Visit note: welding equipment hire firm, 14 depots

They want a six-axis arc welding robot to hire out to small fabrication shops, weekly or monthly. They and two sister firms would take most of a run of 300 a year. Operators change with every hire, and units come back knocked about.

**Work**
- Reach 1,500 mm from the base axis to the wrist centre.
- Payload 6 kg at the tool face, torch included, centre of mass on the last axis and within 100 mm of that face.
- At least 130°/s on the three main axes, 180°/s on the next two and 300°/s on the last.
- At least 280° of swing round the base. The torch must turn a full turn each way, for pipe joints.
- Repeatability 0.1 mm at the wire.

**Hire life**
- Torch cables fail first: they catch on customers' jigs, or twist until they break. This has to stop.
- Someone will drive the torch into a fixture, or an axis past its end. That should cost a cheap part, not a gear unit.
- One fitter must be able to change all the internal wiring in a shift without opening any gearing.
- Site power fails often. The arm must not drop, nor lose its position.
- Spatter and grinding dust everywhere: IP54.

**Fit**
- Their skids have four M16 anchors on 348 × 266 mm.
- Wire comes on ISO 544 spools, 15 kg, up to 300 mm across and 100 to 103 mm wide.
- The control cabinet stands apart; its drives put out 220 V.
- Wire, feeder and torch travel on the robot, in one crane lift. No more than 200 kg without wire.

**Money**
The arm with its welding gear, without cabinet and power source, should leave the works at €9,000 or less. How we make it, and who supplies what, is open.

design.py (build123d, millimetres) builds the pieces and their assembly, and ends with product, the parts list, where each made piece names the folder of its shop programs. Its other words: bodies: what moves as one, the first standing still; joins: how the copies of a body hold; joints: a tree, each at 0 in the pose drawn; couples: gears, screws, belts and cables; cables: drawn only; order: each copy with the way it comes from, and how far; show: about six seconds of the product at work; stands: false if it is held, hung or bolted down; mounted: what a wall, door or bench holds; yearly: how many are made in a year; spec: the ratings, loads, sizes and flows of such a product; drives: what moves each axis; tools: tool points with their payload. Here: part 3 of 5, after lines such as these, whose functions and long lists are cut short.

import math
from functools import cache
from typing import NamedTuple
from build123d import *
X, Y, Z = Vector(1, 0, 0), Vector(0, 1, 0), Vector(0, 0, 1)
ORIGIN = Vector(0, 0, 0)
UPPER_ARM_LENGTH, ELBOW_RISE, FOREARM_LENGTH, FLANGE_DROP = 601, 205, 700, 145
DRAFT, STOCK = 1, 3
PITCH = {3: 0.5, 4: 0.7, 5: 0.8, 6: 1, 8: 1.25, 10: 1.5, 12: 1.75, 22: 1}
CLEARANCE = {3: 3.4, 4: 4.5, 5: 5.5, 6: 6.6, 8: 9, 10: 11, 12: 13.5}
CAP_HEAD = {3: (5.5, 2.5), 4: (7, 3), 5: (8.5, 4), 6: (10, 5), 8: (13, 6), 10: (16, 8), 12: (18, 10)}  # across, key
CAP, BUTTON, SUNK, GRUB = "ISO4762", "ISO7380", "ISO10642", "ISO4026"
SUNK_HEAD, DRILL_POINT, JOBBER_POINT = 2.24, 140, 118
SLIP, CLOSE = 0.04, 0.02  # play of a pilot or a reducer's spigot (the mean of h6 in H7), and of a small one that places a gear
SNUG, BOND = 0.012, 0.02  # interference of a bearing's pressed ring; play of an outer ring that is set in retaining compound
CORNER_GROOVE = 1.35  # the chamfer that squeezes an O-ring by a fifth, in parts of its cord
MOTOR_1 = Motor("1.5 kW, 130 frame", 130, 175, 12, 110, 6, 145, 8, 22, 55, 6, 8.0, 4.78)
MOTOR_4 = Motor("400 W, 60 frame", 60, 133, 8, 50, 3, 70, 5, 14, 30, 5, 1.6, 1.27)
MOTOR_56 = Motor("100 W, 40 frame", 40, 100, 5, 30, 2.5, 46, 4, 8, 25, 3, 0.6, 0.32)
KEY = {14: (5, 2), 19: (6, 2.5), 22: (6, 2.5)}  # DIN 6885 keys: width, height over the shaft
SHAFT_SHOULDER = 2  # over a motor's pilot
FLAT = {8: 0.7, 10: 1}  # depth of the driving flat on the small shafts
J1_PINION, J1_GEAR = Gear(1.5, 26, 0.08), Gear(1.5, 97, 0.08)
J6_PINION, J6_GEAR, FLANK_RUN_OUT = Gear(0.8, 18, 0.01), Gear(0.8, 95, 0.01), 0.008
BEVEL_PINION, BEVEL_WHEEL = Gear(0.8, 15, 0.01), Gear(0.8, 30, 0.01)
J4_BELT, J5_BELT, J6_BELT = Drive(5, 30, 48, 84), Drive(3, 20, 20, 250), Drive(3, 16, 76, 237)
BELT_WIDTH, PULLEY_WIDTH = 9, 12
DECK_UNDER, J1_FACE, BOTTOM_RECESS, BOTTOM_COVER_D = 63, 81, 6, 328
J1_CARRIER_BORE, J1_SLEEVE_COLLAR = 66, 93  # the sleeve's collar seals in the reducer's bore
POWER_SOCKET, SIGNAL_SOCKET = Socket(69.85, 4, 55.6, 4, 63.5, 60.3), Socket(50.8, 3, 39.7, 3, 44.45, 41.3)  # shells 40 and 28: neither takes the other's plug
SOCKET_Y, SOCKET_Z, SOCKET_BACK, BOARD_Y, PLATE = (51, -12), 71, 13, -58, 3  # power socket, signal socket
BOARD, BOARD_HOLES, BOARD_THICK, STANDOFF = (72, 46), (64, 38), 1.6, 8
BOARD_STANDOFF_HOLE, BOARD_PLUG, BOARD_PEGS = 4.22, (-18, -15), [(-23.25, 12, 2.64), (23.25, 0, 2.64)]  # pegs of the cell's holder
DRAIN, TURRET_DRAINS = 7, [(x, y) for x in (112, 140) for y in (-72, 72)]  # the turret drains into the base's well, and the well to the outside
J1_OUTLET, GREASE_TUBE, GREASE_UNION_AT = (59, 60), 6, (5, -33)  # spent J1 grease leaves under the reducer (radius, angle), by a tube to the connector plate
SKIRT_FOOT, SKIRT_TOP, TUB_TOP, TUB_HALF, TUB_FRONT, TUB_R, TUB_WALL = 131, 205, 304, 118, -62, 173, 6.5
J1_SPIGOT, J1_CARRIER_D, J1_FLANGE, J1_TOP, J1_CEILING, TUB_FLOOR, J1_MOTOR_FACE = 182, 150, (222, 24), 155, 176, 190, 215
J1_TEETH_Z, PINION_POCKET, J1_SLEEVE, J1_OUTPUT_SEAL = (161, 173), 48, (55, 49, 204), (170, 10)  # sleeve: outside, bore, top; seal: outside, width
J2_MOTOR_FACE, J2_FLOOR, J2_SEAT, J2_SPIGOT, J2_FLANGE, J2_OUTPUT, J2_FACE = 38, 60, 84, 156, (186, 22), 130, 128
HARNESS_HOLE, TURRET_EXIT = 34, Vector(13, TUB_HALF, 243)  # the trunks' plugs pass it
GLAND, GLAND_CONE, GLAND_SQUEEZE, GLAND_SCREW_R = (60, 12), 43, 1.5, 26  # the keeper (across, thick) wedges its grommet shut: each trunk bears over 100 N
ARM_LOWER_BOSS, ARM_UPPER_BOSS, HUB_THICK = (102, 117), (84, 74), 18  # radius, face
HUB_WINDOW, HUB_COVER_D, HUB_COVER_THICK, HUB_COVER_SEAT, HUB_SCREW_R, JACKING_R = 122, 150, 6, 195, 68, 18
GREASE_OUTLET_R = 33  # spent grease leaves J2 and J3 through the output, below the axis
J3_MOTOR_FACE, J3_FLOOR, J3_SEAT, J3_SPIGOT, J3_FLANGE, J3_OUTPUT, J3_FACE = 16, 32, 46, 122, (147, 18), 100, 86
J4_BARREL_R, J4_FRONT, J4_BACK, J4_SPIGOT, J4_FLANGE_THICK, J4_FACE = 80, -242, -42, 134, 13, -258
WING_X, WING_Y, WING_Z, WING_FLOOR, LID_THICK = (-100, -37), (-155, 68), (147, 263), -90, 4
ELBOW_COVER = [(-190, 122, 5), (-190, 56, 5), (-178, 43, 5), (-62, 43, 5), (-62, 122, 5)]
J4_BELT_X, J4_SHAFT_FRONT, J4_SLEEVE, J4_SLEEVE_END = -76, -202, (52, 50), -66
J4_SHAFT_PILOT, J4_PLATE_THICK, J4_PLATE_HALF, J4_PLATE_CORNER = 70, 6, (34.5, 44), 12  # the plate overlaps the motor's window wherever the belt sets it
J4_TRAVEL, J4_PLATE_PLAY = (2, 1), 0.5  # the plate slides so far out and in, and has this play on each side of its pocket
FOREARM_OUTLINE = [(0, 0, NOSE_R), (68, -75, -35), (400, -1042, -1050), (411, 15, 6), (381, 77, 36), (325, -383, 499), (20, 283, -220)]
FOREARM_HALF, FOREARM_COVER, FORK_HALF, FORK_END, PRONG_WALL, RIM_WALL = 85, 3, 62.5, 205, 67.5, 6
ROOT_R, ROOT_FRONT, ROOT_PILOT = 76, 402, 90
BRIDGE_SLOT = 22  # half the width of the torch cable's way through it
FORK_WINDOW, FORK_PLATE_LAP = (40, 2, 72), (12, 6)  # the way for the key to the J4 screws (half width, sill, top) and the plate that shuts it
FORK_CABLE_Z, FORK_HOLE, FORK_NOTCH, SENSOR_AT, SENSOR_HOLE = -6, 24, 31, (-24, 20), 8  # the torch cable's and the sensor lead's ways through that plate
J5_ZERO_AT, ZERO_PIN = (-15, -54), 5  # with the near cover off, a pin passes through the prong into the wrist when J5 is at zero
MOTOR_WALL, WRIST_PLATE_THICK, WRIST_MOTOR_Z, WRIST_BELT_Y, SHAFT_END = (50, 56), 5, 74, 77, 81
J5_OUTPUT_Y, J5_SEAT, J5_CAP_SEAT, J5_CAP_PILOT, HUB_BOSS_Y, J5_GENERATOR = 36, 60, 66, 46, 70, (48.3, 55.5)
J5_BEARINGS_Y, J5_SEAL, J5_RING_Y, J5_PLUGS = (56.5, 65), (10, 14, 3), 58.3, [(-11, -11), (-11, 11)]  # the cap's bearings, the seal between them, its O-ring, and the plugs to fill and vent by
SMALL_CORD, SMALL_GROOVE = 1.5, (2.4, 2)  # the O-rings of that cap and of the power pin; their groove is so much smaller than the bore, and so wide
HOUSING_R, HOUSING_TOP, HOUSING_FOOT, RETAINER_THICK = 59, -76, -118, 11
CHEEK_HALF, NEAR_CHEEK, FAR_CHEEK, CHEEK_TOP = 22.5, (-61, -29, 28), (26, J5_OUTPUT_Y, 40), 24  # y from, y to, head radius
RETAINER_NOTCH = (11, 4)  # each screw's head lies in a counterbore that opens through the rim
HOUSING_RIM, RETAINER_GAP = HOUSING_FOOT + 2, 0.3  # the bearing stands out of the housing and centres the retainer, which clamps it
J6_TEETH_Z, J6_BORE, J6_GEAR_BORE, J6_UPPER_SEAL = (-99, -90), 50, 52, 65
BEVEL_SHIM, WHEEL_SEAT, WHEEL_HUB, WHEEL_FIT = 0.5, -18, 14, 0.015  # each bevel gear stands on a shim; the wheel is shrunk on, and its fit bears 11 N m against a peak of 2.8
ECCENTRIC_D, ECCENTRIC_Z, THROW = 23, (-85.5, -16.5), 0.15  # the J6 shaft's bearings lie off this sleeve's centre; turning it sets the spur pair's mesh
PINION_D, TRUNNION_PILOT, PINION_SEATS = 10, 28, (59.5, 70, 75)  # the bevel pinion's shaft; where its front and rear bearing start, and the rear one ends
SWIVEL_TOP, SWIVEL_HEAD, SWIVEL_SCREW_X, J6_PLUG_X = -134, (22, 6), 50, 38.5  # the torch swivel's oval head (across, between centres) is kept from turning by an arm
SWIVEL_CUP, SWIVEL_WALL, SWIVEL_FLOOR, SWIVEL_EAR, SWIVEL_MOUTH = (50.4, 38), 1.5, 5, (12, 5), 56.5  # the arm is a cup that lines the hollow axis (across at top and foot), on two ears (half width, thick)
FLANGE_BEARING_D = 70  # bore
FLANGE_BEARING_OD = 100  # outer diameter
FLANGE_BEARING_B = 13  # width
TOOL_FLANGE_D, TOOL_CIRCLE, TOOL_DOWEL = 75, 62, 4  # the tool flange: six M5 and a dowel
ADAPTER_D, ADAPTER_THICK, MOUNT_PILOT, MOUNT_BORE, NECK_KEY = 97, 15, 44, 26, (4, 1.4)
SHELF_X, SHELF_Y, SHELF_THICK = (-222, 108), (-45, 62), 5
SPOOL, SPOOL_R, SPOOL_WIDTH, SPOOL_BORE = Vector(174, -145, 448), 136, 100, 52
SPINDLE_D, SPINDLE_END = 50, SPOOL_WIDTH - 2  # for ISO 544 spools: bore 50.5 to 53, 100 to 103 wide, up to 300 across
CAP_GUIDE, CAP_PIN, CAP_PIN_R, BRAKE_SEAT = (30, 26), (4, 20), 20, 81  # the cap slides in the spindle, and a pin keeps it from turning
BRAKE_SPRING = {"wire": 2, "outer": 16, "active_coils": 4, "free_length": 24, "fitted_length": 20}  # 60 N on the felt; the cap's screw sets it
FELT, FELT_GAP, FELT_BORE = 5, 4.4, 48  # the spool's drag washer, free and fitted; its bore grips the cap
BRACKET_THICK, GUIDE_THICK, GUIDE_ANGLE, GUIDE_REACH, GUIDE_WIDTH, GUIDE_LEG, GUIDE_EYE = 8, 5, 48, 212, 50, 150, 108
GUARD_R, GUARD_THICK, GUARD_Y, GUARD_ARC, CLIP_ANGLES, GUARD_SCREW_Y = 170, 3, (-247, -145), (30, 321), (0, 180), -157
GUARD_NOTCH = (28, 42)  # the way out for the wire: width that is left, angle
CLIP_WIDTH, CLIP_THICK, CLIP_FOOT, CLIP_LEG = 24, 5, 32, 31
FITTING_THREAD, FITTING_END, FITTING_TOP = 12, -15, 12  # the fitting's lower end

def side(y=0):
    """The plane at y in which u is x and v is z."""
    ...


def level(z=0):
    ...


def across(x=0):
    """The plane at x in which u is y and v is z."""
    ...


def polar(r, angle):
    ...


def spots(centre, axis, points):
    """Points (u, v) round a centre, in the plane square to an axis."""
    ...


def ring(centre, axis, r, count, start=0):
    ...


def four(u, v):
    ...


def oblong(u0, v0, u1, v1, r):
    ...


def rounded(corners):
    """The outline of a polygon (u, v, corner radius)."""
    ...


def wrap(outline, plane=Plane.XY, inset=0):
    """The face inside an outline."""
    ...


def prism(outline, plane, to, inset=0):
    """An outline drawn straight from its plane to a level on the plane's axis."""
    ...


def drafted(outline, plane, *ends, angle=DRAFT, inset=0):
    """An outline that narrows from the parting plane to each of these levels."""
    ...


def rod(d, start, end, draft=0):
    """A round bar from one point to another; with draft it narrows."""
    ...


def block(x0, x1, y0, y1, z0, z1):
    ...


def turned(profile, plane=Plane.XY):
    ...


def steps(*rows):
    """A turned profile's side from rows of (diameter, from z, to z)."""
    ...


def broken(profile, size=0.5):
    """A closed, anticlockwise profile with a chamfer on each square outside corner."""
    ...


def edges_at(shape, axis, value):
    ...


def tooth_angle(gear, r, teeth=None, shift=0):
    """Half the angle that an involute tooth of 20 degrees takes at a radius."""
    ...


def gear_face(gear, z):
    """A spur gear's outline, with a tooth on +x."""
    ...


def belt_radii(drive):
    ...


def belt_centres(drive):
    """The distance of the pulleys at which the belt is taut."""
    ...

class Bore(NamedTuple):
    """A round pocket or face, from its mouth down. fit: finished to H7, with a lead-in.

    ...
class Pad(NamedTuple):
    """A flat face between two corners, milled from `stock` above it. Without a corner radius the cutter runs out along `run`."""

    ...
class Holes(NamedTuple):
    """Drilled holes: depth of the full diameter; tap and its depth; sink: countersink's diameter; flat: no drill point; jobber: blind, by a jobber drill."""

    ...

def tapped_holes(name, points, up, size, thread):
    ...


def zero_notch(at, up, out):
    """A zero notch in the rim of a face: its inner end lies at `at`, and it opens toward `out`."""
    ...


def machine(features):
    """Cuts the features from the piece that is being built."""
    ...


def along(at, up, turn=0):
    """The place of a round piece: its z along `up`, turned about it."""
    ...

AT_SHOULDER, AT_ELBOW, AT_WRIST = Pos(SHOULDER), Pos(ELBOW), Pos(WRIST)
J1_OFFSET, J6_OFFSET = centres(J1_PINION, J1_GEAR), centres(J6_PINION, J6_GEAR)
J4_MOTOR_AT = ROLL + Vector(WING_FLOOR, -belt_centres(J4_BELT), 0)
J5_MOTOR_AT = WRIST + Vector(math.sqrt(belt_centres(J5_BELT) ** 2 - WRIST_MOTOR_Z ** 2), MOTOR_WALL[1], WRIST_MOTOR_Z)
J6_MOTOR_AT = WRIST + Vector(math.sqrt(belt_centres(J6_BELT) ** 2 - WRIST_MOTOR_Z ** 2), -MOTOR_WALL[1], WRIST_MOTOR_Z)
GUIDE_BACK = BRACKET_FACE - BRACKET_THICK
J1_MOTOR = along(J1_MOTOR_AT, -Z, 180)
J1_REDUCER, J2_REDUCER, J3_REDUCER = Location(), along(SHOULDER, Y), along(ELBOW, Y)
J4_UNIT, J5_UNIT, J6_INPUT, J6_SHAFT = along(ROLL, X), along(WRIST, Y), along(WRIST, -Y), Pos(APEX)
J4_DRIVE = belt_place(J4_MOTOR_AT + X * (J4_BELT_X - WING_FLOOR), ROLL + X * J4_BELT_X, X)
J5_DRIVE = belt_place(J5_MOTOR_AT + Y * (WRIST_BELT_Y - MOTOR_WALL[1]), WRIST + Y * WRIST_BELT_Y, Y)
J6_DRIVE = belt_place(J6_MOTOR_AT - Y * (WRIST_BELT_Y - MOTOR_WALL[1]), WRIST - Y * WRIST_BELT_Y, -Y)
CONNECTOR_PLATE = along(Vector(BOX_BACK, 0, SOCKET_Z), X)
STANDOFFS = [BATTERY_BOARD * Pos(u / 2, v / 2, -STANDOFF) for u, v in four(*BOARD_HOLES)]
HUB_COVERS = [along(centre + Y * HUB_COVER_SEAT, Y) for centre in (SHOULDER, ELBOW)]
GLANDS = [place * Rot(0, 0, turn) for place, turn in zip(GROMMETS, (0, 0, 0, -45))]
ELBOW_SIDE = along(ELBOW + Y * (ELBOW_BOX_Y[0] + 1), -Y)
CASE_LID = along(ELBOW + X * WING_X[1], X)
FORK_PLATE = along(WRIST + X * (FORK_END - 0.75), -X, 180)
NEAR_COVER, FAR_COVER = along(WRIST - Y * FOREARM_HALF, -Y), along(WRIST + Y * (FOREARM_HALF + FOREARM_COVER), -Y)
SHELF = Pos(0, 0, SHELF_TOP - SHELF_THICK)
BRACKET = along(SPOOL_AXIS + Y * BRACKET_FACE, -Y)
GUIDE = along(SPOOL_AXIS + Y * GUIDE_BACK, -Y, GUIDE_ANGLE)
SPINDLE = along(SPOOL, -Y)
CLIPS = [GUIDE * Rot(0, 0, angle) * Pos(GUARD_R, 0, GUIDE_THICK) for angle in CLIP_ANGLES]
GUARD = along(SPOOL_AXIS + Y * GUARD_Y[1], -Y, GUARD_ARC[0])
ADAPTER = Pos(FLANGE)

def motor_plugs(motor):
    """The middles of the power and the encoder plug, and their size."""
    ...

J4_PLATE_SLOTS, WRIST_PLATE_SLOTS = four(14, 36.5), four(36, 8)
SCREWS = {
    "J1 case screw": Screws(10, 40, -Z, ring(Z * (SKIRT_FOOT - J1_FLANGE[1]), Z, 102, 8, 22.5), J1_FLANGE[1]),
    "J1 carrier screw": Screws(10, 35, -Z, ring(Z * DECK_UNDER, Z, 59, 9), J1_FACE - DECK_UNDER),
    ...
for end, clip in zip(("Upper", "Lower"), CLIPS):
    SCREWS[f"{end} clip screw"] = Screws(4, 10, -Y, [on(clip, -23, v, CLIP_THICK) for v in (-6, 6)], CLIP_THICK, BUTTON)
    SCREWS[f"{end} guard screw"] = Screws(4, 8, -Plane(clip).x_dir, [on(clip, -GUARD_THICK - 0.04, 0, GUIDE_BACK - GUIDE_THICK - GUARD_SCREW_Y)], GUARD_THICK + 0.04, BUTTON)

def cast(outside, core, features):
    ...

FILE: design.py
def cheek(head):
    return [(0, 0, head), (-CHEEK_HALF - 10, -head - 9, -10), (4 - CHEEK_HALF, HOUSING_RIM + 1.5, 4), (CHEEK_HALF - 4, HOUSING_RIM + 1.5, 4), (CHEEK_HALF + 10, -head - 9, -10)]


@cache
def wrist_outside():
    with BuildPart() as wrist:
        add(rod(2 * HOUSING_R, Z * -130, Z * -60) & drafted(oblong(-70, HOUSING_RIM - STOCK - 1, 70, HOUSING_TOP + STOCK - 0.5, 4), side(), -70, 70))
        add(drafted(cheek(NEAR_CHEEK[2]), side(), NEAR_CHEEK[0] - 2, inset=-1))
        add(drafted(cheek(FAR_CHEEK[2]), side(), FAR_CHEEK[1] + 2, inset=-0.6))
    return wrist.part


def wrist_prints():
    return [drafted(oblong(-62, HOUSING_TOP + 1.8, 62, 60, 4), side(), NEAR_CHEEK[1], FAR_CHEEK[0], angle=0.8),
            drafted(oblong(-52, HOUSING_RIM - 30, 52, HOUSING_RIM - STOCK, 4), side(), -52, 52, angle=0.8)]


@cache
def wrist_core():
    with BuildPart() as core:
        add(wrist_prints())
        add(turned([(0, -130), *steps((94, -130, -108), (72, -108, -89), (50, -89, -70)), (0, -70)]))
    return core.part


def wrist_features():
    s, shaft = SCREWS, Y * -J6_OFFSET
    return [
        Bore("underside", Z * (HOUSING_RIM - 8), -Z, 2 * HOUSING_R + 22, 8, 90),
        Bore("output bearing seat", Z * HOUSING_RIM, -Z, FLANGE_BEARING_OD, HOUSING_FOOT + FLANGE_BEARING_B - HOUSING_RIM, 70, True, CORNER_GROOVE - RETAINER_GAP),
        Bore("bearing relief", Z * (HOUSING_FOOT + FLANGE_BEARING_B), -Z, 89, 1.5, 70),
        Bore("gear chamber", Z * (HOUSING_FOOT + FLANGE_BEARING_B + 1.5), -Z, 80, 15.5, 48),
        Bore("seal seat", Z * -88, -Z, J6_UPPER_SEAL, 8, 48, True),
        Bore("cable way", Z * -80, -Z, 57, 7.5, 48),
        s["Retainer screw"].tapped(AT_WRIST),
        Pad("cheek top", (-30, -75, CHEEK_TOP), (30, -15, CHEEK_TOP), Z, 6, 11),
        Bore("bevel chamber", shaft + Z * CHEEK_TOP, Z, 26, CHEEK_TOP + 17, fit=True),
        Holes("seat of the eccentric", [shaft + Vector(THROW, 0, -17)], Z, ECCENTRIC_D, -ECCENTRIC_Z[0] - 17, flat=True, ream=True),
        Holes("pinion pocket", [shaft + Z * ECCENTRIC_Z[0]], Z, 17, 16, flat=True),
        *(Pad("swivel arm's seat", (hand * 22, -13, HOUSING_TOP), (hand * (HOUSING_R + 4), 13, HOUSING_TOP), Z, STOCK, 5) for hand in (1, -1)),
        s["J6 grease plug"].tapped(AT_WRIST, 12), s["Swivel arm screw"].tapped(AT_WRIST),
        Pad("near face", (-36, NEAR_CHEEK[0], HOUSING_RIM - 4), (36, NEAR_CHEEK[0], 34), -Y, 3, run=Z),
        Bore("trunnion pilot", Y * NEAR_CHEEK[0], -Y, TRUNNION_PILOT, 9, fit=True, lead=CORNER_GROOVE),
        s["Trunnion screw"].tapped(AT_WRIST), s["Eccentric lock screw"]._replace(grip=-0.5).tapped(AT_WRIST, 5),
        Holes("zero pin's hole", spots(Y * NEAR_CHEEK[0], Y, [J5_ZERO_AT]), -Y, ZERO_PIN, 6, ream=True),
        Pad("reducer face", (-52, FAR_CHEEK[1], -73), (52, FAR_CHEEK[1], 52), Y, 3, 11),
        Bore("reducer pilot", Y * FAR_CHEEK[1], Y, 30, 3.5, fit=True),
        s["J5 output screw"].clear(AT_WRIST, back=True),
    ]


def make_wrist_body():
    return cast(wrist_outside(), wrist_core(), wrist_features())


def make_swivel_arm():
    """A cup that hangs in the hollow J6 axis. It holds the swivel's head, and keeps the torch cable off the turning bore; its mouth is flared the way the wrist bends."""
    (top_d, foot_d), (half, thick), (head, oval) = SWIVEL_CUP, SWIVEL_EAR, SWIVEL_HEAD
    rim, waist, floor, bore = HOUSING_TOP + thick, HOUSING_FOOT + 12, SWIVEL_TOP - 1, top_d / 2 - SWIVEL_WALL
    with BuildPart() as cup:
        add(turned([(0, floor - SWIVEL_FLOOR), (foot_d / 2, floor - SWIVEL_FLOOR), (top_d / 2, waist), (top_d / 2, rim), (0, rim)]))
        add(rod(SWIVEL_MOUTH, Z * (HOUSING_TOP - 1), Z * rim) & block(-30, 30, -top_d / 2 - 0.2, top_d / 2 + 0.2, -80, 0))
        add(prism(oblong(-SWIVEL_SCREW_X - 7, -half, SWIVEL_SCREW_X + 7, half, 7), level(HOUSING_TOP), rim))
        add(turned([(0, floor), (foot_d / 2 - 1, floor), (bore, waist), (bore, rim), (0, rim)]), mode=Mode.SUBTRACT)
        for z, reach in ((HOUSING_TOP - 1, bore - 0.3), (rim, SWIVEL_MOUTH / 2)):
            with BuildSketch(level(z)):
                Ellipse(reach, bore - 0.4)
        loft(mode=Mode.SUBTRACT)
        with BuildSketch(level(floor)):
            SlotCenterToCenter(oval, head + 0.5, rotation=90)
        extrude(amount=-SWIVEL_FLOOR, mode=Mode.SUBTRACT)
        machine([SCREWS["Swivel arm screw"].clear(AT_WRIST), Holes("ways to the grease plugs", ring(Z * rim, Z, J6_PLUG_X, 2), Z, 6, thick)])
    return cup.part


# ---------------------------------------------------------------- turned pieces: outside from the low end up, then the bore back down


def lathe_profile(outside, bore=(), chamfer=0.5):
    outer, inner = steps(*outside), steps(*bore)[::-1]
    return broken(outer + (inner or [(0, outer[-1][1]), (0, outer[0][1])]), chamfer)


def turned_piece(profile, features=(), gear=None, teeth_z=None):
    with BuildPart() as piece:
        add(turned(profile))
        if gear:
            with BuildSketch(level(teeth_z[0])) as gaps:
                Circle(gear.module * (gear.teeth / 2 + 2))
                add(gear_face(gear, 0), mode=Mode.SUBTRACT)
            extrude(gaps.sketch, amount=teeth_z[1] - teeth_z[0], mode=Mode.SUBTRACT)
        machine(features)
    return piece.part


def tip_d(gear):
    return gear.module * (gear.teeth + 2)


def shaft_flat(d, z0, z1, out):
    """The driving flat on +x of a small shaft; it runs out of the end that `out` points to."""
    return Pad("driving flat", (d / 2 - FLAT[d], -8, z0 - 6 * (out < 0)), (d / 2 - FLAT[d], 8, z1 + 6 * (out > 0)), X, 2, 3.5)


def spigot_rows(spigot, z0, z1, middle=None):
    """A spigot with the groove of a 2 mm O-ring."""
    middle = middle or (z0 + z1) / 2
    return [(spigot - SLIP, z0, middle - 1.35), (spigot - GROOVE, middle - 1.35, middle + 1.35), (spigot - SLIP, middle + 1.35, z1)]


def with_groove(profile, bore, middle):
    """A profile with the groove of a small O-ring in its outside, which seals in that bore."""
    (less, wide), k = SMALL_GROOVE, next(k for k, (_, z) in enumerate(profile) if z > middle)
    r, floor, z0, z1 = profile[k][0], (bore - less) / 2, middle - wide / 2, middle + wide / 2
    return [*profile[:k], (r, z0), (floor, z0), (floor, z1), (r, z1), *profile[k:]]


GROOVE, J1_SLEEVE_RING = 3.1, J1_FACE + 6  # an O-ring's groove is so much smaller than the bore; level of the sleeve's O-ring
SHAFT_D = 8  # in the 688 and 698 bearings, whose inner rings are clamped endwise through spacers
J1_PINION_HUB, J1_PINION_Z = MOTOR_1.pilot_high + SHAFT_SHOULDER, (J1_MOTOR_FACE - J1_TEETH_Z[1] - 1, MOTOR_1.shaft_length + 0.3)
J6_PINION_Z, J6_SEATS = (J6_TEETH_Z[0] - 1, J6_TEETH_Z[1] + 1), [(-84, -77), (-25, -9)]
J6_SEAL_D, J6_GEAR_SEATS = 55, [(-113.5, HOUSING_FOOT + FLANGE_BEARING_B), (J6_TEETH_Z[1], -78)]
J5_LAND = (J5_BEARINGS_Y[0] + 5, J5_BEARINGS_Y[1])  # between the cap's bearings
CAP_STEP, CAP_TOP = SPOOL_WIDTH + 1, SPOOL_WIDTH + 11
PROFILES = {
    "J1 sleeve": lathe_profile([(95, DECK_UNDER - 4, DECK_UNDER), *spigot_rows(J1_CARRIER_BORE, DECK_UNDER, J1_SLEEVE_COLLAR, J1_SLEEVE_RING), (J1_SLEEVE[0], J1_SLEEVE_COLLAR, J1_SLEEVE[2])],
                               [(J1_SLEEVE[1], DECK_UNDER - 4, J1_SLEEVE[2])], 1),
    "J1 pinion": lathe_profile([(34, J1_PINION_HUB, J1_PINION_Z[0]), (tip_d(J1_PINION), *J1_PINION_Z)], [(MOTOR_1.shaft + 0.02, J1_PINION_HUB, J1_PINION_Z[1])], 0.4),
    "Pinion washer": [(3.3, 0), (15, 0), (15, 4), (6 * SUNK_HEAD / 2, 4), (3.3, 7.3 - 6 * SUNK_HEAD / 2)],
    "J4 shaft": lathe_profile([(J4_SHAFT_PILOT - SLIP, J4_SHAFT_FRONT - 2, J4_SHAFT_FRONT), (94, J4_SHAFT_FRONT, J4_SHAFT_FRONT + 6), (74, J4_SHAFT_FRONT + 6, WING_FLOOR - 10),
                               (70 + SNUG, WING_FLOOR - 10, WING_FLOOR), (58 - SLIP, WING_FLOOR, WING_FLOOR + 3)], [(55, J4_SHAFT_FRONT - 2, WING_FLOOR + 3)], 0.3),
    "J5 bearing cap": with_groove(lathe_profile([(J5_CAP_PILOT - SLIP, J5_BEARINGS_Y[0], J5_CAP_SEAT), (89, J5_CAP_SEAT, HUB_BOSS_Y)],
                                                [(16 - SNUG, J5_BEARINGS_Y[0], J5_LAND[0]), (J5_SEAL[1], *J5_LAND), (16 - SNUG, J5_LAND[1], HUB_BOSS_Y)], 0.3), J5_CAP_PILOT, J5_RING_Y),
    "J5 shaft": lathe_profile([(SHAFT_D, J5_GENERATOR[0] + 3.2, J5_GENERATOR[1]), (10.4, J5_GENERATOR[1], J5_BEARINGS_Y[0]), (SHAFT_D, J5_BEARINGS_Y[0], SHAFT_END - 0.2)], chamfer=0.3),
    "Trunnion": lathe_profile([(TRUNNION_PILOT - CLOSE, 57, 61), (50 + SNUG, 61, HUB_BOSS_Y), (55, HUB_BOSS_Y, 72), (26, 72, PINION_SEATS[2])],
                              [(23, 57, PINION_SEATS[0]), (22 - SNUG, PINION_SEATS[0], PINION_SEATS[0] + 6), (17.4, PINION_SEATS[0] + 6, PINION_SEATS[1]), (19 - SNUG, *PINION_SEATS[1:])], 0.3),
    "J6 eccentric": lathe_profile([(ECCENTRIC_D - CLOSE, *ECCENTRIC_Z)], chamfer=0.6),
    "J6 shaft": lathe_profile([(tip_d(J6_PINION), *J6_PINION_Z), (11, J6_PINION_Z[1], J6_SEATS[0][0]), (SHAFT_D, *J6_SEATS[0]), (7.8, J6_SEATS[0][1] + 1, J6_SEATS[1][0] - 1), (SHAFT_D, *J6_SEATS[1])], chamfer=0.3),
    "Bearing spacer": lathe_profile([(18.9, -78, -24)], [(16, -78, -76), (13, -76, -26), (16, -26, -24)], 0.3),
    "J6 gear": lathe_profile([(FLANGE_BEARING_D, *J6_GEAR_SEATS[0]), (73.4, J6_GEAR_SEATS[0][1], J6_TEETH_Z[0]), (tip_d(J6_GEAR), *J6_TEETH_Z), (J6_SEAL_D, *J6_GEAR_SEATS[1])], [(J6_GEAR_BORE, J6_GEAR_SEATS[0][0], J6_GEAR_SEATS[1][1])], 0.3),
    "Bearing retainer": lathe_profile([(2 * HOUSING_R, HOUSING_FOOT - RETAINER_THICK, HOUSING_RIM - RETAINER_GAP)],
                                      [(78, HOUSING_FOOT - RETAINER_THICK, HOUSING_FOOT - 8.5), (90, HOUSING_FOOT - 8.5, HOUSING_FOOT), (FLANGE_BEARING_OD + SLIP, HOUSING_FOOT, HOUSING_RIM - RETAINER_GAP)], 0.3),
    "Tool flange": lathe_profile([(TOOL_FLANGE_D, -FLANGE_DROP, HOUSING_FOOT), (FLANGE_BEARING_D - SLIP, HOUSING_FOOT, -114)], [(J6_BORE, -FLANGE_DROP, -114)]),
    "Torch adapter": lathe_profile([(ADAPTER_D, -ADAPTER_THICK, 0), (J6_BORE - SLIP, 0, 3)], [(MOUNT_PILOT, -ADAPTER_THICK, -1), (36, -1, 3)], 0.8),
    "Gland keeper": broken([*steps((GLAND[0], 0, GLAND[1])), (HARNESS_HOLE / 2, GLAND[1]), (HARNESS_HOLE / 2, GLAND[1] - 2), (GLAND_CONE / 2, 0)], 0.8),
    "Spool spindle": lathe_profile([(70, SPOOL.Y - GUIDE_BACK + GUIDE_THICK, 0), (SPINDLE_D, 0, SPINDLE_END)], chamfer=1),
    "Spool cap": lathe_profile([(CAP_GUIDE[0] - 0.2, BRAKE_SEAT - 3, CAP_STEP), (SPINDLE_D, CAP_STEP, SPOOL_WIDTH + FELT_GAP), (72, SPOOL_WIDTH + FELT_GAP, CAP_TOP)], chamfer=0.6),
}
PINION_WASHER = J1_MOTOR * Pos(0, 0, J1_PINION_Z[1])
J6_GEAR_AT = AT_WRIST * Rot(0, 0, -90 + 180 / J6_GEAR.teeth)  # a gap faces the pinion
J6_SHAFT_AT = J6_SHAFT * Rot(0, 0, 90)
ECCENTRIC = J6_SHAFT * Pos(THROW, 0, 0)
DOWEL_ANGLE, DOWEL_LENGTH, DOWEL_SLOT = 16, 28, (0.5, 8)  # one dowel clocks flange, adapter and collision mount; the mount's slot: room either way, depth
DOWEL_AT = Vector(*polar(TOOL_CIRCLE / 2, DOWEL_ANGLE))


def turned_features(name):
    s = SCREWS
    return {
        "J1 sleeve": [s["J1 sleeve screw"].clear()],
        "J4 shaft": [s["J4 shaft screw"].clear(J4_UNIT, back=True), s["J4 pulley screw"].tapped(J4_UNIT)],
        "J5 bearing cap": [s["J5 cap screw"].clear(J5_UNIT, end=HUB_BOSS_Y - J5_CAP_SEAT), s["J5 grease plug"].tapped(J5_UNIT)._replace(depth=HUB_BOSS_Y - J5_BEARINGS_Y[0] + 0.3)],
        "J5 shaft": [s["J5 pulley screw"].tapped(J5_UNIT), s["J5 generator screw"].tapped(J5_UNIT), shaft_flat(SHAFT_D, 51, J5_GENERATOR[1] - 0.5, -1), shaft_flat(SHAFT_D, 71, SHAFT_END, 1)],
        "Trunnion": [s["Trunnion screw"].recess(J6_INPUT, 5), s["Trunnion screw"].clear(J6_INPUT)],
        "J6 shaft": [s["Bevel wheel screw"].tapped(J6_SHAFT_AT), shaft_flat(SHAFT_D, WHEEL_SEAT + 3, J6_SEATS[1][1], 1)],
        "J6 eccentric": [Holes("bearing seat", [Vector(-THROW, 0, ECCENTRIC_Z[1])], Z, 19 + BOND, ECCENTRIC_Z[1] - J6_SEATS[0][0], flat=True, ream=True), Holes("shaft way", [Vector(-THROW, 0, J6_SEATS[0][0])], Z, 15, 2),
                         Pad("slot for the setting key", (-16, -3.5, ECCENTRIC_Z[1] - 1.5), (16, 3.5, ECCENTRIC_Z[1] - 1.5), Z, 1.5, 3.2)],
        "J6 gear": [s["Flange screw"].tapped(J6_GEAR_AT)],
        "Bearing retainer": [s["Retainer screw"].recess(AT_WRIST, RETAINER_NOTCH[1])._replace(d=RETAINER_NOTCH[0]), s["Retainer screw"].clear(AT_WRIST),
                             zero_notch(Vector(0, HOUSING_R - 4, HOUSING_FOOT - RETAINER_THICK), -Z, Y)],
        "Tool flange": [s["Flange screw"].recess(AT_WRIST, 7), s["Flange screw"].clear(AT_WRIST, end=24), s["Adapter screw"].tapped(AT_WRIST),
                        Holes("dowel hole", [DOWEL_AT - Z * FLANGE_DROP], -Z, TOOL_DOWEL, 6.5, flat=True, ream=True), zero_notch(Vector(0, TOOL_FLANGE_D / 2 - 2, -FLANGE_DROP), -Z, Y)],
        "Torch adapter": [s["Adapter screw"].recess(ADAPTER, 6), s["Adapter screw"].clear(ADAPTER), s["Mount screw"].tapped(ADAPTER, ADAPTER_THICK),
                          Holes("dowel hole", [DOWEL_AT - Z * ADAPTER_THICK], -Z, TOOL_DOWEL, ADAPTER_THICK + 1.5, ream=True)],
        "Gland keeper": [s["Turret gland screw"].clear(GLANDS[0])],
        "Spool spindle": [s["Spindle screw"].tapped(SPINDLE), Bore("cap's guide", Z * SPINDLE_END, Z, *CAP_GUIDE, fit=True), tapped_holes("M8 hole", [Z * (SPINDLE_END - CAP_GUIDE[1])], Z, 8, 22),
                          Holes("pin's hole", [Vector(CAP_PIN_R, 0, SPINDLE_END)], Z, CLEARANCE[CAP_PIN[0]], 14)],
        "Spool cap": [Holes("spring's room", [Z * CAP_TOP], Z, BRAKE_SPRING["outer"] + 1, CAP_TOP - BRAKE_SEAT, flat=True), Holes("hole for M8", [Z * BRAKE_SEAT], Z, CLEARANCE[8], 3.3),
                      Holes("pin's seat", [Vector(CAP_PIN_R, 0, CAP_STEP)], -Z, CAP_PIN[0], 8, flat=True, ream=True)],
    }.get(name, [])


def plain_turned(name):
    return turned_piece(PROFILES[name], turned_features(name))


def keyway(shaft, z0, z1):
    width, high = KEY[shaft]
    return block(0, shaft / 2 + high + 0.3, -width / 2 - 0.01, width / 2 + 0.01, z0, z1)


def make_j1_sleeve():
    return plain_turned("J1 sleeve")


def make_j1_pinion():
    with BuildPart() as pinion:
        add(turned_piece(PROFILES["J1 pinion"], gear=J1_PINION, teeth_z=J1_PINION_Z))
        add(keyway(MOTOR_1.shaft, 0, 60), mode=Mode.SUBTRACT)
    return pinion.part


def make_pinion_washer():
    return plain_turned("Pinion washer")


def make_j4_shaft():
    return plain_turned("J4 shaft")


def make_j4_sleeve():
    with BuildPart() as sleeve:
        with BuildSketch(level(J4_FACE - 4)):
            Circle(J4_SLEEVE[0] / 2)
            Circle(J4_SLEEVE[1] / 2, mode=Mode.SUBTRACT)
        extrude(amount=J4_SLEEVE_END - J4_FACE + 4)
    return sleeve.part


def make_j5_bearing_cap():
    return plain_turned("J5 bearing cap")


def make_j5_shaft():
    return plain_turned("J5 shaft")


def make_trunnion():
    return plain_turned("Trunnion")


def make_j6_shaft():
    return turned_piece(PROFILES["J6 shaft"], turned_features("J6 shaft"), J6_PINION, J6_PINION_Z)


def make_bearing_spacer():
    return plain_turned("Bearing spacer")


def make_j6_eccentric():
    return plain_turned("J6 eccentric")


def make_j6_gear():
    return turned_piece(PROFILES["J6 gear"], turned_features("J6 gear"), J6_GEAR, J6_TEETH_Z)


def make_bearing_retainer():
    return plain_turned("Bearing retainer")


def make_tool_flange():
    return plain_turned("Tool flange")


def make_torch_adapter():
    return plain_turned("Torch adapter")


def make_gland_keeper():
    return plain_turned("Gland keeper")


def make_spool_spindle():
    """Spindle and cap are acetal, so that a steel wire basket, which is live, touches no metal of the robot."""
    return plain_turned("Spool spindle")


def make_spool_cap():
    return plain_turned("Spool cap")


def make_brake_spring():
    with BuildPart() as spring:
        with BuildSketch():
            Circle(BRAKE_SPRING["outer"] / 2)
            Circle(BRAKE_SPRING["outer"] / 2 - BRAKE_SPRING["wire"], mode=Mode.SUBTRACT)
        extrude(amount=BRAKE_SPRING["fitted_length"])
    return spring.part


# ---------------------------------------------------------------- sheet pieces: a laser-cut blank, then drilled, tapped or bent


def blank(outline, holes=(), slots=()):
    """outline: circles, or a diameter; holes: (u, v, d); slots: (u, v, d, travel along u)."""
    with BuildSketch() as flat:
        add(wrap(outline) if isinstance(outline, list) else Face(Wire.make_circle(outline / 2)))
        for u, v, d in holes:
            with Locations((u, v)):
                Circle(d / 2, mode=Mode.SUBTRACT)
        for u, v, d, travel in slots:
            with Locations((u, v)):
                SlotCenterToCenter(travel, d, mode=Mode.SUBTRACT)
    return flat.face()


def screw_holes(name, place):
    return [(p.X, p.Y, CLEARANCE[SCREWS[name].size]) for p in SCREWS[name].seen(place, 0)[0]]


BOTTOM_COVER = Pos(0, 0, BOTTOM_RECESS - 2)
J4_PLATE, J5_PLATE, J6_PLATE = along(J4_MOTOR_AT, X), along(J5_MOTOR_AT, Y), along(J6_MOTOR_AT, -Y)
FORK_WAYS = [(0, FORK_CABLE_Z), (-SENSOR_AT[0], SENSOR_AT[1])]  # in the fork plate: the torch cable, the sensor's lead
GUIDE_BEND_R, BEND_K = 5, 0.38


def bend_allowance(radius, thick):
    return math.pi / 2 * (radius + BEND_K * thick)


def guide_outline(end):
    half = GUIDE_WIDTH / 2
    return rounded([(-GUARD_R - 3, -15, 4), (-40, -half - 10, 30), (40, -half - 10, 30), (80, -half, 30), (end, -half, 3), (end, half, 3), (80, half, 30), (40, half + 10, 30), (-40, half + 10, 30), (-GUARD_R - 3, 15, 4)])


@cache
def sheet(name):
    """Thickness, blank and drilled features of a flat piece."""
    s = SCREWS
    if name == "Bottom cover":
        return 2, blank(BOTTOM_COVER_D, screw_holes("Bottom cover screw", BOTTOM_COVER) + [(0, y, DRAIN) for y in (-135, 135)]), []
    if name == "Connector plate":
        holes = [(y, 0, math.ceil(socket.body + 0.5)) for y, socket in zip(SOCKET_Y, (POWER_SOCKET, SIGNAL_SOCKET))] + [(*GREASE_UNION_AT, 8.4)] + screw_holes("Connector plate screw", CONNECTOR_PLATE)
        studs = Holes("standoff holes", [Plane(CONNECTOR_PLATE).to_local_coords(place.position) for place in STANDOFFS], Z, BOARD_STANDOFF_HOLE, PLATE + 1, ream=True)
        return PLATE, blank(oblong(-97, -46, 97, 46, 5), holes), [*(s[screw].tapped(CONNECTOR_PLATE, PLATE) for screw in ("Power socket screw", "Socket screw")), studs]
    if name == "Hub cover":
        return HUB_COVER_THICK, blank(HUB_COVER_D, [(0, 0, HARNESS_HOLE)]), [s["Lower hub screw"].clear(HUB_COVERS[0]), s["Lower gland screw"].tapped(HUB_COVERS[0], HUB_COVER_THICK)]
    if name == "Elbow cover":
        return 2, blank(rounded(ELBOW_COVER), screw_holes("Elbow cover screw", ELBOW_SIDE)), []
    if name == "Case lid":
        (near, far), (low, high), lean = WING_Y, WING_Z, math.tan(math.radians(DRAFT))
        corners = [(near, low - near * lean, 3), (far, low + far * lean, 3), (far, high - far * lean, 3), (near, high + near * lean, 3)]
        return LID_THICK, blank(rounded(corners), [(0, ELBOW_RISE, HARNESS_HOLE)]), [s["Lid screw"].clear(CASE_LID)]
    if name == "J4 motor plate":
        (wide, high), (outward, inward) = J4_PLATE_HALF, J4_TRAVEL
        slots = [(u + (outward - inward) / 2, v, CLEARANCE[5], outward + inward) for u, v in J4_PLATE_SLOTS]
        flat = blank(oblong(-wide, -high, wide, high, J4_PLATE_CORNER), [(0, 0, MOTOR_4.pilot + 0.3)], slots)
        return J4_PLATE_THICK, flat, [s["J4 motor screw"].tapped(J4_PLATE, J4_PLATE_THICK)]
    if name == "Wrist motor plate":
        flat = blank(oblong(-45, -22, 45, 22, 18), [(0, 0, MOTOR_56.pilot + 0.3)], [(u, v, CLEARANCE[4], 3) for u, v in WRIST_PLATE_SLOTS])
        return WRIST_PLATE_THICK, flat, [s["J5 motor screw"].tapped(J5_PLATE, WRIST_PLATE_THICK)]
    if name == "Fork plate":
        (half, sill, top), (wide, high) = FORK_WINDOW, FORK_PLATE_LAP
        tongue = BRIDGE_SLOT - 2
        right = [(tongue, FORK_CABLE_Z - tongue, tongue - 2.5), (tongue, sill - high, 2), (half + wide, sill - high, 6), (half + wide, top + high, 6)]
        ways = [(*at, d) for at, d in zip(FORK_WAYS, (FORK_HOLE, SENSOR_HOLE))]
        return 2, blank(rounded(right + [(-u, v, r) for u, v, r in right[::-1]]), ways + screw_holes("Fork plate screw", FORK_PLATE)), []
    if name in ("Near cover", "Far cover"):
        return FOREARM_COVER, blank(FOREARM_OUTLINE), [s[f"{name} screw"].clear(NEAR_COVER if name == "Near cover" else FAR_COVER)]
    if name == "Feeder shelf":
        return SHELF_THICK, blank(oblong(SHELF_X[0], SHELF_Y[0], SHELF_X[1], SHELF_Y[1], 6)), [s["Shelf screw"].clear(SHELF), s["Feeder screw"].clear(SHELF)]
    if name == "Spool bracket":
        outline = [(u - SPOOL.X, v - SPOOL.Z, r) for u, v, r in ((46, 274, 8), (106, 274, 8), (SPOOL.X, SPOOL.Z, 38), (46, 320, 8))]
        tip_room = s["Lower clip screw"].clear(BRACKET, CLIP_THICK + GUIDE_THICK, CLIP_THICK + GUIDE_THICK + BRACKET_THICK)  # so that these screws can't bottom
        return BRACKET_THICK, blank(outline, screw_holes("Spindle screw", BRACKET)), [s["Bracket screw"].clear(BRACKET), tip_room]
    raise KeyError(name)


def flat_piece(name):
    thick, flat, features = sheet(name)
    with BuildPart() as piece:
        extrude(flat, amount=thick, dir=Z)
        machine(features)
    return piece.part


def make_bottom_cover():
    return flat_piece("Bottom cover")


def make_connector_plate():
    return flat_piece("Connector plate")


def make_hub_cover():
    return flat_piece("Hub cover")


def make_elbow_cover():
    return flat_piece("Elbow cover")


def make_case_lid():
    return flat_piece("Case lid")


def make_j4_motor_plate():
    return flat_piece("J4 motor plate")


def make_wrist_motor_plate():
    return flat_piece("Wrist motor plate")


def make_fork_plate():
    return flat_piece("Fork plate")


def make_near_cover():
    return flat_piece("Near cover")


def make_far_cover():
    return flat_piece("Far cover")


def make_feeder_shelf():
    return flat_piece("Feeder shelf")


def make_spool_bracket():
    return flat_piece("Spool bracket")


def bent_leg(outer, thick, radius, width, high):
    """A bend and its upright leg, whose outer face is at x = outer."""
    start = outer - thick - radius
    with BuildPart() as leg:
        with BuildSketch(Plane.XZ) as section:
            with BuildLine():
                RadiusArc((start, 0), (outer, radius + thick), -radius - thick)
                Polyline((outer, radius + thick), (outer, high), (outer - thick, high), (outer - thick, radius + thick))
                RadiusArc((outer - thick, radius + thick), (start, thick), radius)
                Line((start, thick), (start, 0))
            make_face()
        extrude(section.sketch, amount=width / 2, both=True)
        fillet(edges_at(leg, Z, high).filter_by(Axis.X), 3)
    return leg.part


def guide_arm_features():
    eye = tapped_holes("conduit eye", [Vector(GUIDE_REACH, 0, GUIDE_EYE)], X, FITTING_THREAD, GUIDE_THICK + 3.5)
    return [eye, *(SCREWS[f"{end} clip screw"].tapped(GUIDE, GUIDE_THICK) for end in ("Upper", "Lower"))]


def make_guide_arm():
    with BuildPart() as arm:
        extrude(blank(guide_outline(GUIDE_REACH + 20), screw_holes("Spindle screw", GUIDE)), amount=GUIDE_THICK, dir=Z)
        split(bisect_by=across(GUIDE_REACH - GUIDE_THICK - GUIDE_BEND_R), keep=Keep.BOTTOM)
        add(bent_leg(GUIDE_REACH, GUIDE_THICK, GUIDE_BEND_R, GUIDE_WIDTH, GUIDE_LEG))
        machine(guide_arm_features())
    return arm.part


def guard_clip_features():
    return [SCREWS["Upper guard screw"].tapped(CLIPS[0], CLIP_THICK)]


def make_guard_clip():
    with BuildPart() as clip:
        extrude(blank(oblong(-CLIP_FOOT, -CLIP_WIDTH / 2, 20, CLIP_WIDTH / 2, 3), screw_holes("Upper clip screw", CLIPS[0])), amount=CLIP_THICK, dir=Z)
        split(bisect_by=across(-CLIP_THICK), keep=Keep.BOTTOM)
        add(bent_leg(CLIP_THICK, CLIP_THICK, CLIP_THICK, CLIP_WIDTH, CLIP_LEG))
        machine(guard_clip_features())
    return clip.part


def make_spool_guard():
    with BuildPart() as guard:
        with BuildSketch(Plane.XZ) as wall:
            with Locations((GUARD_R, 0)):
                Rectangle(GUARD_THICK, GUARD_Y[1] - GUARD_Y[0], align=(Align.MAX, Align.MIN))
        revolve(wall.sketch, Axis.Z, GUARD_ARC[1] - GUARD_ARC[0])
        with BuildSketch(Plane.XZ) as notch:
            with Locations((GUARD_R, GUARD_NOTCH[0])):
                Rectangle(10, 100, align=(Align.CENTER, Align.MIN))
        revolve(notch.sketch, Axis.Z, GUARD_NOTCH[1], mode=Mode.SUBTRACT)
        machine([SCREWS[f"{end} guard screw"].clear(GUARD, -1) for end in ("Upper", "Lower")])
    return guard.part

def make_battery_board():
    with BuildPart() as board:
        extrude(blank(oblong(-BOARD[0] / 2, -BOARD[1] / 2, BOARD[0] / 2, BOARD[1] / 2, 2), [(u / 2, v / 2, 3.2) for u, v in four(*BOARD_HOLES)] + BOARD_PEGS), amount=BOARD_THICK, dir=Z)
    return board.part


# ---------------------------------------------------------------- bought pieces


@cache
def make_screw(head, size, length):
    r, (across_head, key), tip = size / 2, CAP_HEAD[size], 0.6 * PITCH[size]
    shank = [(0, -length), (r - tip, -length), (r, tip - length)]
    crown, top, key = {
        CAP: ([(r, 0), (across_head / 2, 0), (across_head / 2, 0.9 * size), (across_head / 2 - 0.1 * size, size)], size, key),
        BUTTON: ([(r, 0), (0.95 * size, 0), (0.95 * size, 0.1 * size), (0.75 * size, 0.36 * size), (0.42 * size, 0.55 * size)], 0.55 * size, 0.62 * size),
        SUNK: ([(r, r - SUNK_HEAD * r), (SUNK_HEAD * r, 0)], 0, 0.62 * size),
        GRUB: ([(r, 0)], 0, 0.5 * size),
    }[head]
    with BuildPart() as screw:
        add(turned([*shank, *crown, (0, top)]))
        with BuildSketch(level(top)):
            RegularPolygon(key / 2, 6, major_radius=False)
        extrude(amount=-0.45 * size, mode=Mode.SUBTRACT)
    return screw.part


def tube(outside, bore, z0, z1):
    return turned([(bore / 2, z0), (outside / 2, z0), (outside / 2, z1), (bore / 2, z1)])


def built(*solids, less=(), features=()):
    with BuildPart() as piece:
        add(list(solids))
        if less:
            add(list(less), mode=Mode.SUBTRACT)
        machine(features)
    return piece.part


def motor_case(motor, start, end, room, plug=None):
    """A length of the motor's case, between parts of its length: square, with grooves for the key at its corners."""
    half, screw = motor.frame / 2, motor.circle / 2 / math.sqrt(2)
    groove, z0, z1 = screw - CAP_HEAD[motor.screw][0] / 2 - 0.5, -end * motor.length, -start * motor.length
    corner = [(half, groove, 0.5), (groove, groove, CAP_HEAD[motor.screw][0] / 2), (groove, half, 0.5)]
    outline = rounded([(*tuple(Vector(u, v).rotate(Axis.Z, turn))[:2], r) for turn in (0, 90, 180, 270) for u, v, r in corner])
    with BuildPart() as case:
        add(rod(0.7 * motor.frame, Z * z0, Z * z1) if motor.frame > 100 and end == 1 else prism(outline, level(z0), z1))
        if plug is not None:  # the socket with its keyed plug
            (x, y, z), size = motor_plugs(motor)[0][plug], motor_plugs(motor)[1]
            add(prism(oblong(y - size / 2, z - size / 2, y + size / 2, z + size / 2, 1.5), across(0.2 * motor.frame), x + size / 2))
        add([rod(room * motor.frame, Z * (z0 + 3), Z * (z1 - 3)), rod(motor.shaft + 0.1, Z * (z0 + 3 * (end == 1)), Z * z1)], mode=Mode.SUBTRACT)
    return case.part


@cache
def make_stator(motor):
    half, screw = motor.frame / 2, motor.circle / 2 / math.sqrt(2)
    with BuildPart() as stator:
        add(prism(oblong(-half, -half, half, half, (0.17 if motor.frame > 100 else 0.08) * motor.frame), level(-motor.flange), 0))
        add([motor_case(motor, motor.flange / motor.length, 0.6, 0.5, 0), rod(motor.pilot - SLIP, ORIGIN, Z * motor.pilot_high)])
        add([rod(CLEARANCE[motor.screw], p, p - Z * motor.flange) for p in spots(ORIGIN, Z, four(screw, screw))], mode=Mode.SUBTRACT)
        add(rod(motor.shaft + 0.1, Z * -motor.flange, Z * 10), mode=Mode.SUBTRACT)
    return stator.part


@cache
def make_brake(motor):
    return motor_case(motor, 0.6, 0.78, 0.6)


@cache
def make_encoder(motor):
    return motor_case(motor, 0.78, 1, 0.45, 1)


@cache
def make_rotor(motor):
    long, end, r = motor.length, motor.shaft_length, motor.shaft / 2
    with BuildPart() as rotor:
        add(turned([(0, -0.92 * long), (r, -0.92 * long), (r, end - 0.5), (r - 0.5, end), (0, end)]))
        add(rod(1.3 * motor.shaft, Z * (motor.pilot_high + 0.3), Z * (motor.pilot_high + SHAFT_SHOULDER)))
        add(rod(0.5 * motor.frame - 1, Z * (3.3 - 0.6 * long), Z * (-motor.flange - 3.3)))  # magnets
        add(rod(0.55 * motor.frame, Z * (-0.7 * long), Z * (3 - 0.7 * long)))  # brake disc
        add(rod(0.4 * motor.frame, Z * (-0.92 * long), Z * (2 - 0.92 * long)))  # code disc
        if motor.shaft in KEY:
            width, high = KEY[motor.shaft]
            add(block(0, r + high, -width / 2, width / 2, 0.42 * end, end - 2))
        else:
            add(block(r - FLAT[motor.shaft], r + 1, -r, r, end - 14, end), mode=Mode.SUBTRACT)
        machine([tapped_holes("end hole", [Z * end], Z, motor.end_screw, 2.5 * motor.end_screw + 2)])
    return rotor.part


def make_o_ring(bore, cord=2):
    with BuildPart() as o_ring:
        Torus((bore + cord) / 2, cord / 2)
    return o_ring.part


def make_j1_case():
    rows = [(J1_SPIGOT, J1_FACE + 7, SKIRT_FOOT - J1_FLANGE[1]), (J1_FLANGE[0], SKIRT_FOOT - J1_FLANGE[1], SKIRT_FOOT), *spigot_rows(J1_SPIGOT, SKIRT_FOOT, J1_TOP)]
    seal, top = J1_OUTPUT_SEAL[0], J1_FACE + 7 + J1_OUTPUT_SEAL[1]
    bore = [(seal, J1_FACE + 7, top), (J1_CARRIER_D + 0.1, top, 100), (J1_CARRIER_D + 14.1, 100, 145), (J1_CARRIER_D + 0.1, 145, J1_TOP)]
    return built(turned(lathe_profile(rows, bore)), features=[SCREWS["J1 case screw"].clear()])


def make_j1_carrier():
    rows = [(J1_CARRIER_D - SLIP, J1_FACE, 100.1), (J1_CARRIER_D + 14, 100.1, 144.9), (J1_CARRIER_D, 144.9, J1_TOP)]
    outlet = [rod(5, (*polar(*J1_OUTLET), J1_FACE), (*polar(*J1_OUTLET), 108)), rod(4, (*polar(*J1_OUTLET), 104), (*polar(J1_SPIGOT / 2, J1_OUTLET[1]), 104))]
    return built(turned(lathe_profile(rows, [(J1_CARRIER_BORE, J1_FACE, 134), (75, 134, J1_TOP)])), less=outlet, features=[SCREWS["J1 carrier screw"].tapped()])


def make_j1_centre_gear():
    rows = [(74.8, 134.2, J1_TEETH_Z[0]), (tip_d(J1_GEAR), *J1_TEETH_Z), (75, J1_TEETH_Z[1], J1_CEILING), (70 + SNUG, J1_CEILING, J1_CEILING + 10)]
    return turned_piece(lathe_profile(rows, [(58, 134.2, J1_CEILING + 10)], 0.3), gear=J1_GEAR, teeth_z=J1_TEETH_Z)


CYCLOIDAL = {"J2": (J2_REDUCER, J2_FLOOR + 2, J2_SEAT, J2_SPIGOT, J2_FLANGE, J2_OUTPUT, J2_FACE, ARM_LOWER_BOSS[1] - 2),
             "J3": (J3_REDUCER, J3_FLOOR + 1, J3_SEAT, J3_SPIGOT, J3_FLANGE, J3_OUTPUT, J3_FACE, ARM_UPPER_BOSS[1] - 2)}


def make_cycloidal_case(joint):
    place, back, seat, spigot, (flange, thick), output, _, nose = CYCLOIDAL[joint]
    rows = [*spigot_rows(spigot, back, seat), (flange, seat, seat + thick), (spigot - 2, seat + thick, nose)]
    bore = [(output + 0.1, back, back + 8), (output + 10.1, back + 8, nose - 8), (output + 0.1, nose - 8, nose)]
    return built(turned(lathe_profile(rows, bore)), features=[SCREWS[f"{joint} case screw"].clear(place)])


def make_cycloidal_output(joint):
    place, back, _, _, _, output, face, nose = CYCLOIDAL[joint]
    rows = [(output, back, back + 8.1), (output + 10, back + 8.1, nose - 8.1), (output - SLIP, nose - 8.1, face)]
    return built(turned(lathe_profile(rows)), less=[rod(35, Z * back, Z * (face - 3)), rod(6, (0, GREASE_OUTLET_R, back), (0, GREASE_OUTLET_R, face))], features=[SCREWS[f"{joint} output screw"].tapped(place)])


def make_input_gear(motor):
    """The reducer's input gear, in the motor's frame; its teeth aren't drawn."""
    end = motor.shaft_length
    profile = lathe_profile([(33, 12, end + 8), (22, end + 8, end + 24)], [(motor.shaft + 0.02, 12, end), (CLEARANCE[6], end, end + 24)])
    return built(turned(profile), less=[keyway(motor.shaft, 0, end)])


def make_j4_case():
    rows = [(2 * J4_BARREL_R, J4_FRONT - J4_FLANGE_THICK, J4_FRONT), *spigot_rows(J4_SPIGOT, J4_FRONT, J4_SHAFT_FRONT - 6)]
    bore = [(138.1, J4_FRONT - J4_FLANGE_THICK, J4_FRONT - 1), (100, J4_FRONT - 1, J4_SHAFT_FRONT - 6)]
    return built(turned(lathe_profile(rows, bore)), features=[SCREWS["J4 flange screw"].recess(J4_UNIT, 5), SCREWS["J4 flange screw"].clear(J4_UNIT)])


def make_j4_output():
    profile = lathe_profile([(ROOT_PILOT - SLIP, J4_FACE - 4, J4_FACE), (138, J4_FACE, J4_FRONT - 1.1)], [(J4_SLEEVE[0] + 0.3, J4_FACE - 4, J4_FRONT - 1.1)])
    return built(turned(profile), features=[SCREWS["J4 output screw"].tapped(J4_UNIT)._replace(depth=12.5)])


def make_j4_wave_generator():
    profile = lathe_profile([(99.9, J4_FRONT - 0.8, J4_SHAFT_FRONT - 6), (94, J4_SHAFT_FRONT - 6, J4_SHAFT_FRONT)], [(55, J4_FRONT - 0.8, J4_SHAFT_FRONT - 2.5), (J4_SHAFT_PILOT, J4_SHAFT_FRONT - 2.5, J4_SHAFT_FRONT)])
    return built(turned(profile), features=[SCREWS["J4 shaft screw"].tapped(J4_UNIT)])


def make_j5_case():
    return built(turned(lathe_profile([(90, 44, J5_SEAT)], [(76.1, 44, 48.1), (J5_CAP_PILOT, 48.1, J5_SEAT)])), features=[SCREWS["J5 cap screw"].tapped(J5_UNIT)._replace(depth=10.3)])


def make_j5_output():
    return built(turned(lathe_profile([(30 - SLIP, J5_OUTPUT_Y - 3, J5_OUTPUT_Y), (76, J5_OUTPUT_Y, 48)])), features=[SCREWS["J5 output screw"].tapped(J5_UNIT)])


def flat_bore(z0, z1, d=SHAFT_D, play=0.02):
    return rod(d + play, Z * z0, Z * z1) & block(-d, d / 2 - FLAT[d] + 0.02, -d, d, z0, z1)


def make_j5_wave_generator():
    """Its screw draws it against the shaft's shoulder."""
    low, high = J5_GENERATOR
    return built(rod(J5_CAP_PILOT - 0.1, Z * low, Z * high), less=[flat_bore(low + 3, high), rod(SHAFT_D + 0.02, Z * (high - 0.6), Z * high)], features=[SCREWS["J5 generator screw"].clear(J5_UNIT)])


def belt_point(drive, s, out):
    """The point s along the belt, clockwise from the top of the motor's pulley, and `out` outside the pitch line."""
    (r1, r2), span = belt_radii(drive), belt_centres(drive)
    lean = math.asin((r1 - r2) / span)
    run, wrapped = span * math.cos(lean), r2 * (math.pi - 2 * lean)
    if s < run:
        return Vector((r1 + out) * math.sin(lean) + s * math.cos(lean), (r1 + out) * math.cos(lean) - s * math.sin(lean))
    if s < run + wrapped:
        return Vector(span) + Vector(*polar(r2 + out, 90 - math.degrees(lean + (s - run) / r2)))
    s -= run + wrapped
    if s < run:
        return Vector(span + (r2 + out) * math.sin(lean) - s * math.cos(lean), -(r2 + out) * math.cos(lean) - s * math.sin(lean))
    return Vector(*polar(r1 + out, math.degrees(lean - (s - run) / r1) - 90))


def make_belt(drive):
    p, (r1, r2), span = drive.pitch, belt_radii(drive), belt_centres(drive)
    tooth = [(-0.3, -0.12), (-0.16, -0.5), (0.16, -0.5), (0.3, -0.12)]
    inside = Wire.make_polygon([belt_point(drive, (k + 0.5 + u) * p, v * p) for k in range(drive.teeth) for u, v in tooth])
    with BuildPart() as belt:
        extrude(Face(wrap([(0, 0, r1), (span, 0, r2)], inset=-0.27 * p).outer_wire(), [inside]), amount=BELT_WIDTH / 2, dir=Z, both=True)
    return belt.part


def pulley_rim(drive, belt, place, driven):
    """A pulley's rim in the frame of its shaft, its grooves under the belt's teeth. The driven one has no outer flange, so that the belt slides on."""
    p, teeth, r = drive.pitch, (drive.small, drive.large)[driven], belt_radii(drive)[driven] - 0.127 * drive.pitch
    seated = drive.teeth // 2 if driven else drive.teeth - 2
    while driven and belt_point(drive, (seated + 0.5) * p, 0).Y < 0:
        seated -= 1
    tooth = Plane(place).to_local_coords(Plane(belt).from_local_coords(belt_point(drive, (seated + 0.5) * p, 0)))
    first, groove = math.degrees(math.atan2(tooth.Y, tooth.X)), [(-0.35, 0), (-0.23, 0.43), (0.23, 0.43), (0.35, 0)]
    outline = Wire.make_polygon([(*polar(r - v * p, first + 360 * k / teeth + math.degrees(u * p / r)), tooth.Z - 5) for k in range(teeth) for u, v in groove])
    return [Solid.extrude(Face(outline), Z * (10 + driven)), *(rod(2 * r + 1.3 * p, Z * (tooth.Z + hand * 5), Z * (tooth.Z + hand * PULLEY_WIDTH / 2)) for hand in (1, -1)[driven:])]


def make_motor_pulley(drive, belt, motor, place, screw):
    end, middle = motor.shaft_length, Plane(place).to_local_coords(belt.position).Z
    hub = rod(1.5 * motor.shaft, Z * middle, Z * (end + SCREWS[screw].grip))
    bore = [rod(motor.shaft + 0.02, ORIGIN, Z * end), keyway(motor.shaft, 0, end - 1)] if motor.shaft in KEY else [flat_bore(0, end)]
    return built(*pulley_rim(drive, belt, place, 0), hub, less=bore, features=[SCREWS[screw].clear(place)])


def make_j4_pulley():
    screws = SCREWS["J4 pulley screw"]
    return built(*pulley_rim(J4_BELT, J4_DRIVE, J4_UNIT, 1), rod(74, Z * WING_FLOOR, Z * (J4_BELT_X - 5.5)),
                 less=[rod(55, Z * WING_FLOOR, Z * J4_SLEEVE_END), rod(58, Z * WING_FLOOR, Z * (WING_FLOOR + 3.5))], features=[screws.recess(J4_UNIT, 6), screws.clear(J4_UNIT)])


def make_j5_pulley():
    return built(*pulley_rim(J5_BELT, J5_DRIVE, J5_UNIT, 1), rod(10.4, Z * HUB_BOSS_Y, Z * (SHAFT_END + 2.5)),
                 less=[flat_bore(60, SHAFT_END), rod(SHAFT_D + 0.02, Z * 60, Z * 71.1)], features=[SCREWS["J5 pulley screw"].clear(J5_UNIT)])


def make_j6_pulley():
    """Its screw clamps the hub against the bearing's inner ring."""
    foot = PINION_SEATS[2]
    dish = [tube(62, 18, 60, 79.5), tube(18, 12.8, 60, foot + 1), rod(13, Z * 60, Z * foot)]
    return built(*pulley_rim(J6_BELT, J6_DRIVE, J6_INPUT, 1), rod(18, Z * 80, Z * (SHAFT_END + 3)),
                 less=[*dish, flat_bore(60, SHAFT_END, PINION_D), rod(PINION_D + 0.02, Z * 60, Z * (foot + 0.3))], features=[SCREWS["J6 pulley screw"].clear(J6_INPUT)])


def bevel_gear(gear, mate, shift, first):
    """Straight bevel teeth on their root cone; the apex is the origin, the gear lies toward +z."""
    cone = math.atan2(gear.teeth, mate.teeth)
    reach, virtual = gear.module * math.hypot(gear.teeth, mate.teeth) / 2, gear.teeth / math.cos(cone)
    back_r, toe = gear.module * virtual / 2, 1 - 4.2 / reach
    out, away = Vector(math.cos(cone), 0, -math.sin(cone)), Vector(math.sin(cone), 0, math.cos(cone))
    root, tip = back_r + gear.module * (shift - 1.25), back_r + gear.module * (shift + 1)
    flank = [polar(r, tooth_angle(gear, r, virtual, shift)) for r in (root - 0.3, root + 0.5, back_r, (back_r + tip) / 2, tip)]
    heel = [away * reach + out * (u - back_r) + Y * v for u, v in flank + [(u, -v) for u, v in flank[::-1]]]
    tooth = Solid.make_loft([Wire.make_polygon([p * k for p in heel]) for k in (1, toe)], ruled=True)
    foot, back = away * reach + out * (root - back_r), away * reach + out * (root - 0.5 - back_r)
    core = turned([(0, foot.Z * toe), (foot.X * toe, foot.Z * toe), (foot.X, foot.Z), (back.X, back.Z), (0, back.Z)])
    return [core, *(tooth.rotate(Axis.Z, first + 360 * k / gear.teeth) for k in range(gear.teeth))]


def make_bevel_pinion():
    """About the J5 axis, cut on its shaft."""
    teeth = [s.translate(Z * J6_OFFSET) for s in bevel_gear(BEVEL_PINION, BEVEL_WHEEL, 0.25, -90)]
    return built(*teeth, rod(9.4, Z * 57.3, Z * 58), rod(12.4, Z * 58, Z * (PINION_SEATS[0] - BEVEL_SHIM)), rod(PINION_D, Z * 58, Z * (SHAFT_END - 0.2)),
                 features=[shaft_flat(PINION_D, PINION_SEATS[2] + 0.2, SHAFT_END, 1), SCREWS["J6 pulley screw"].tapped(J6_INPUT)])
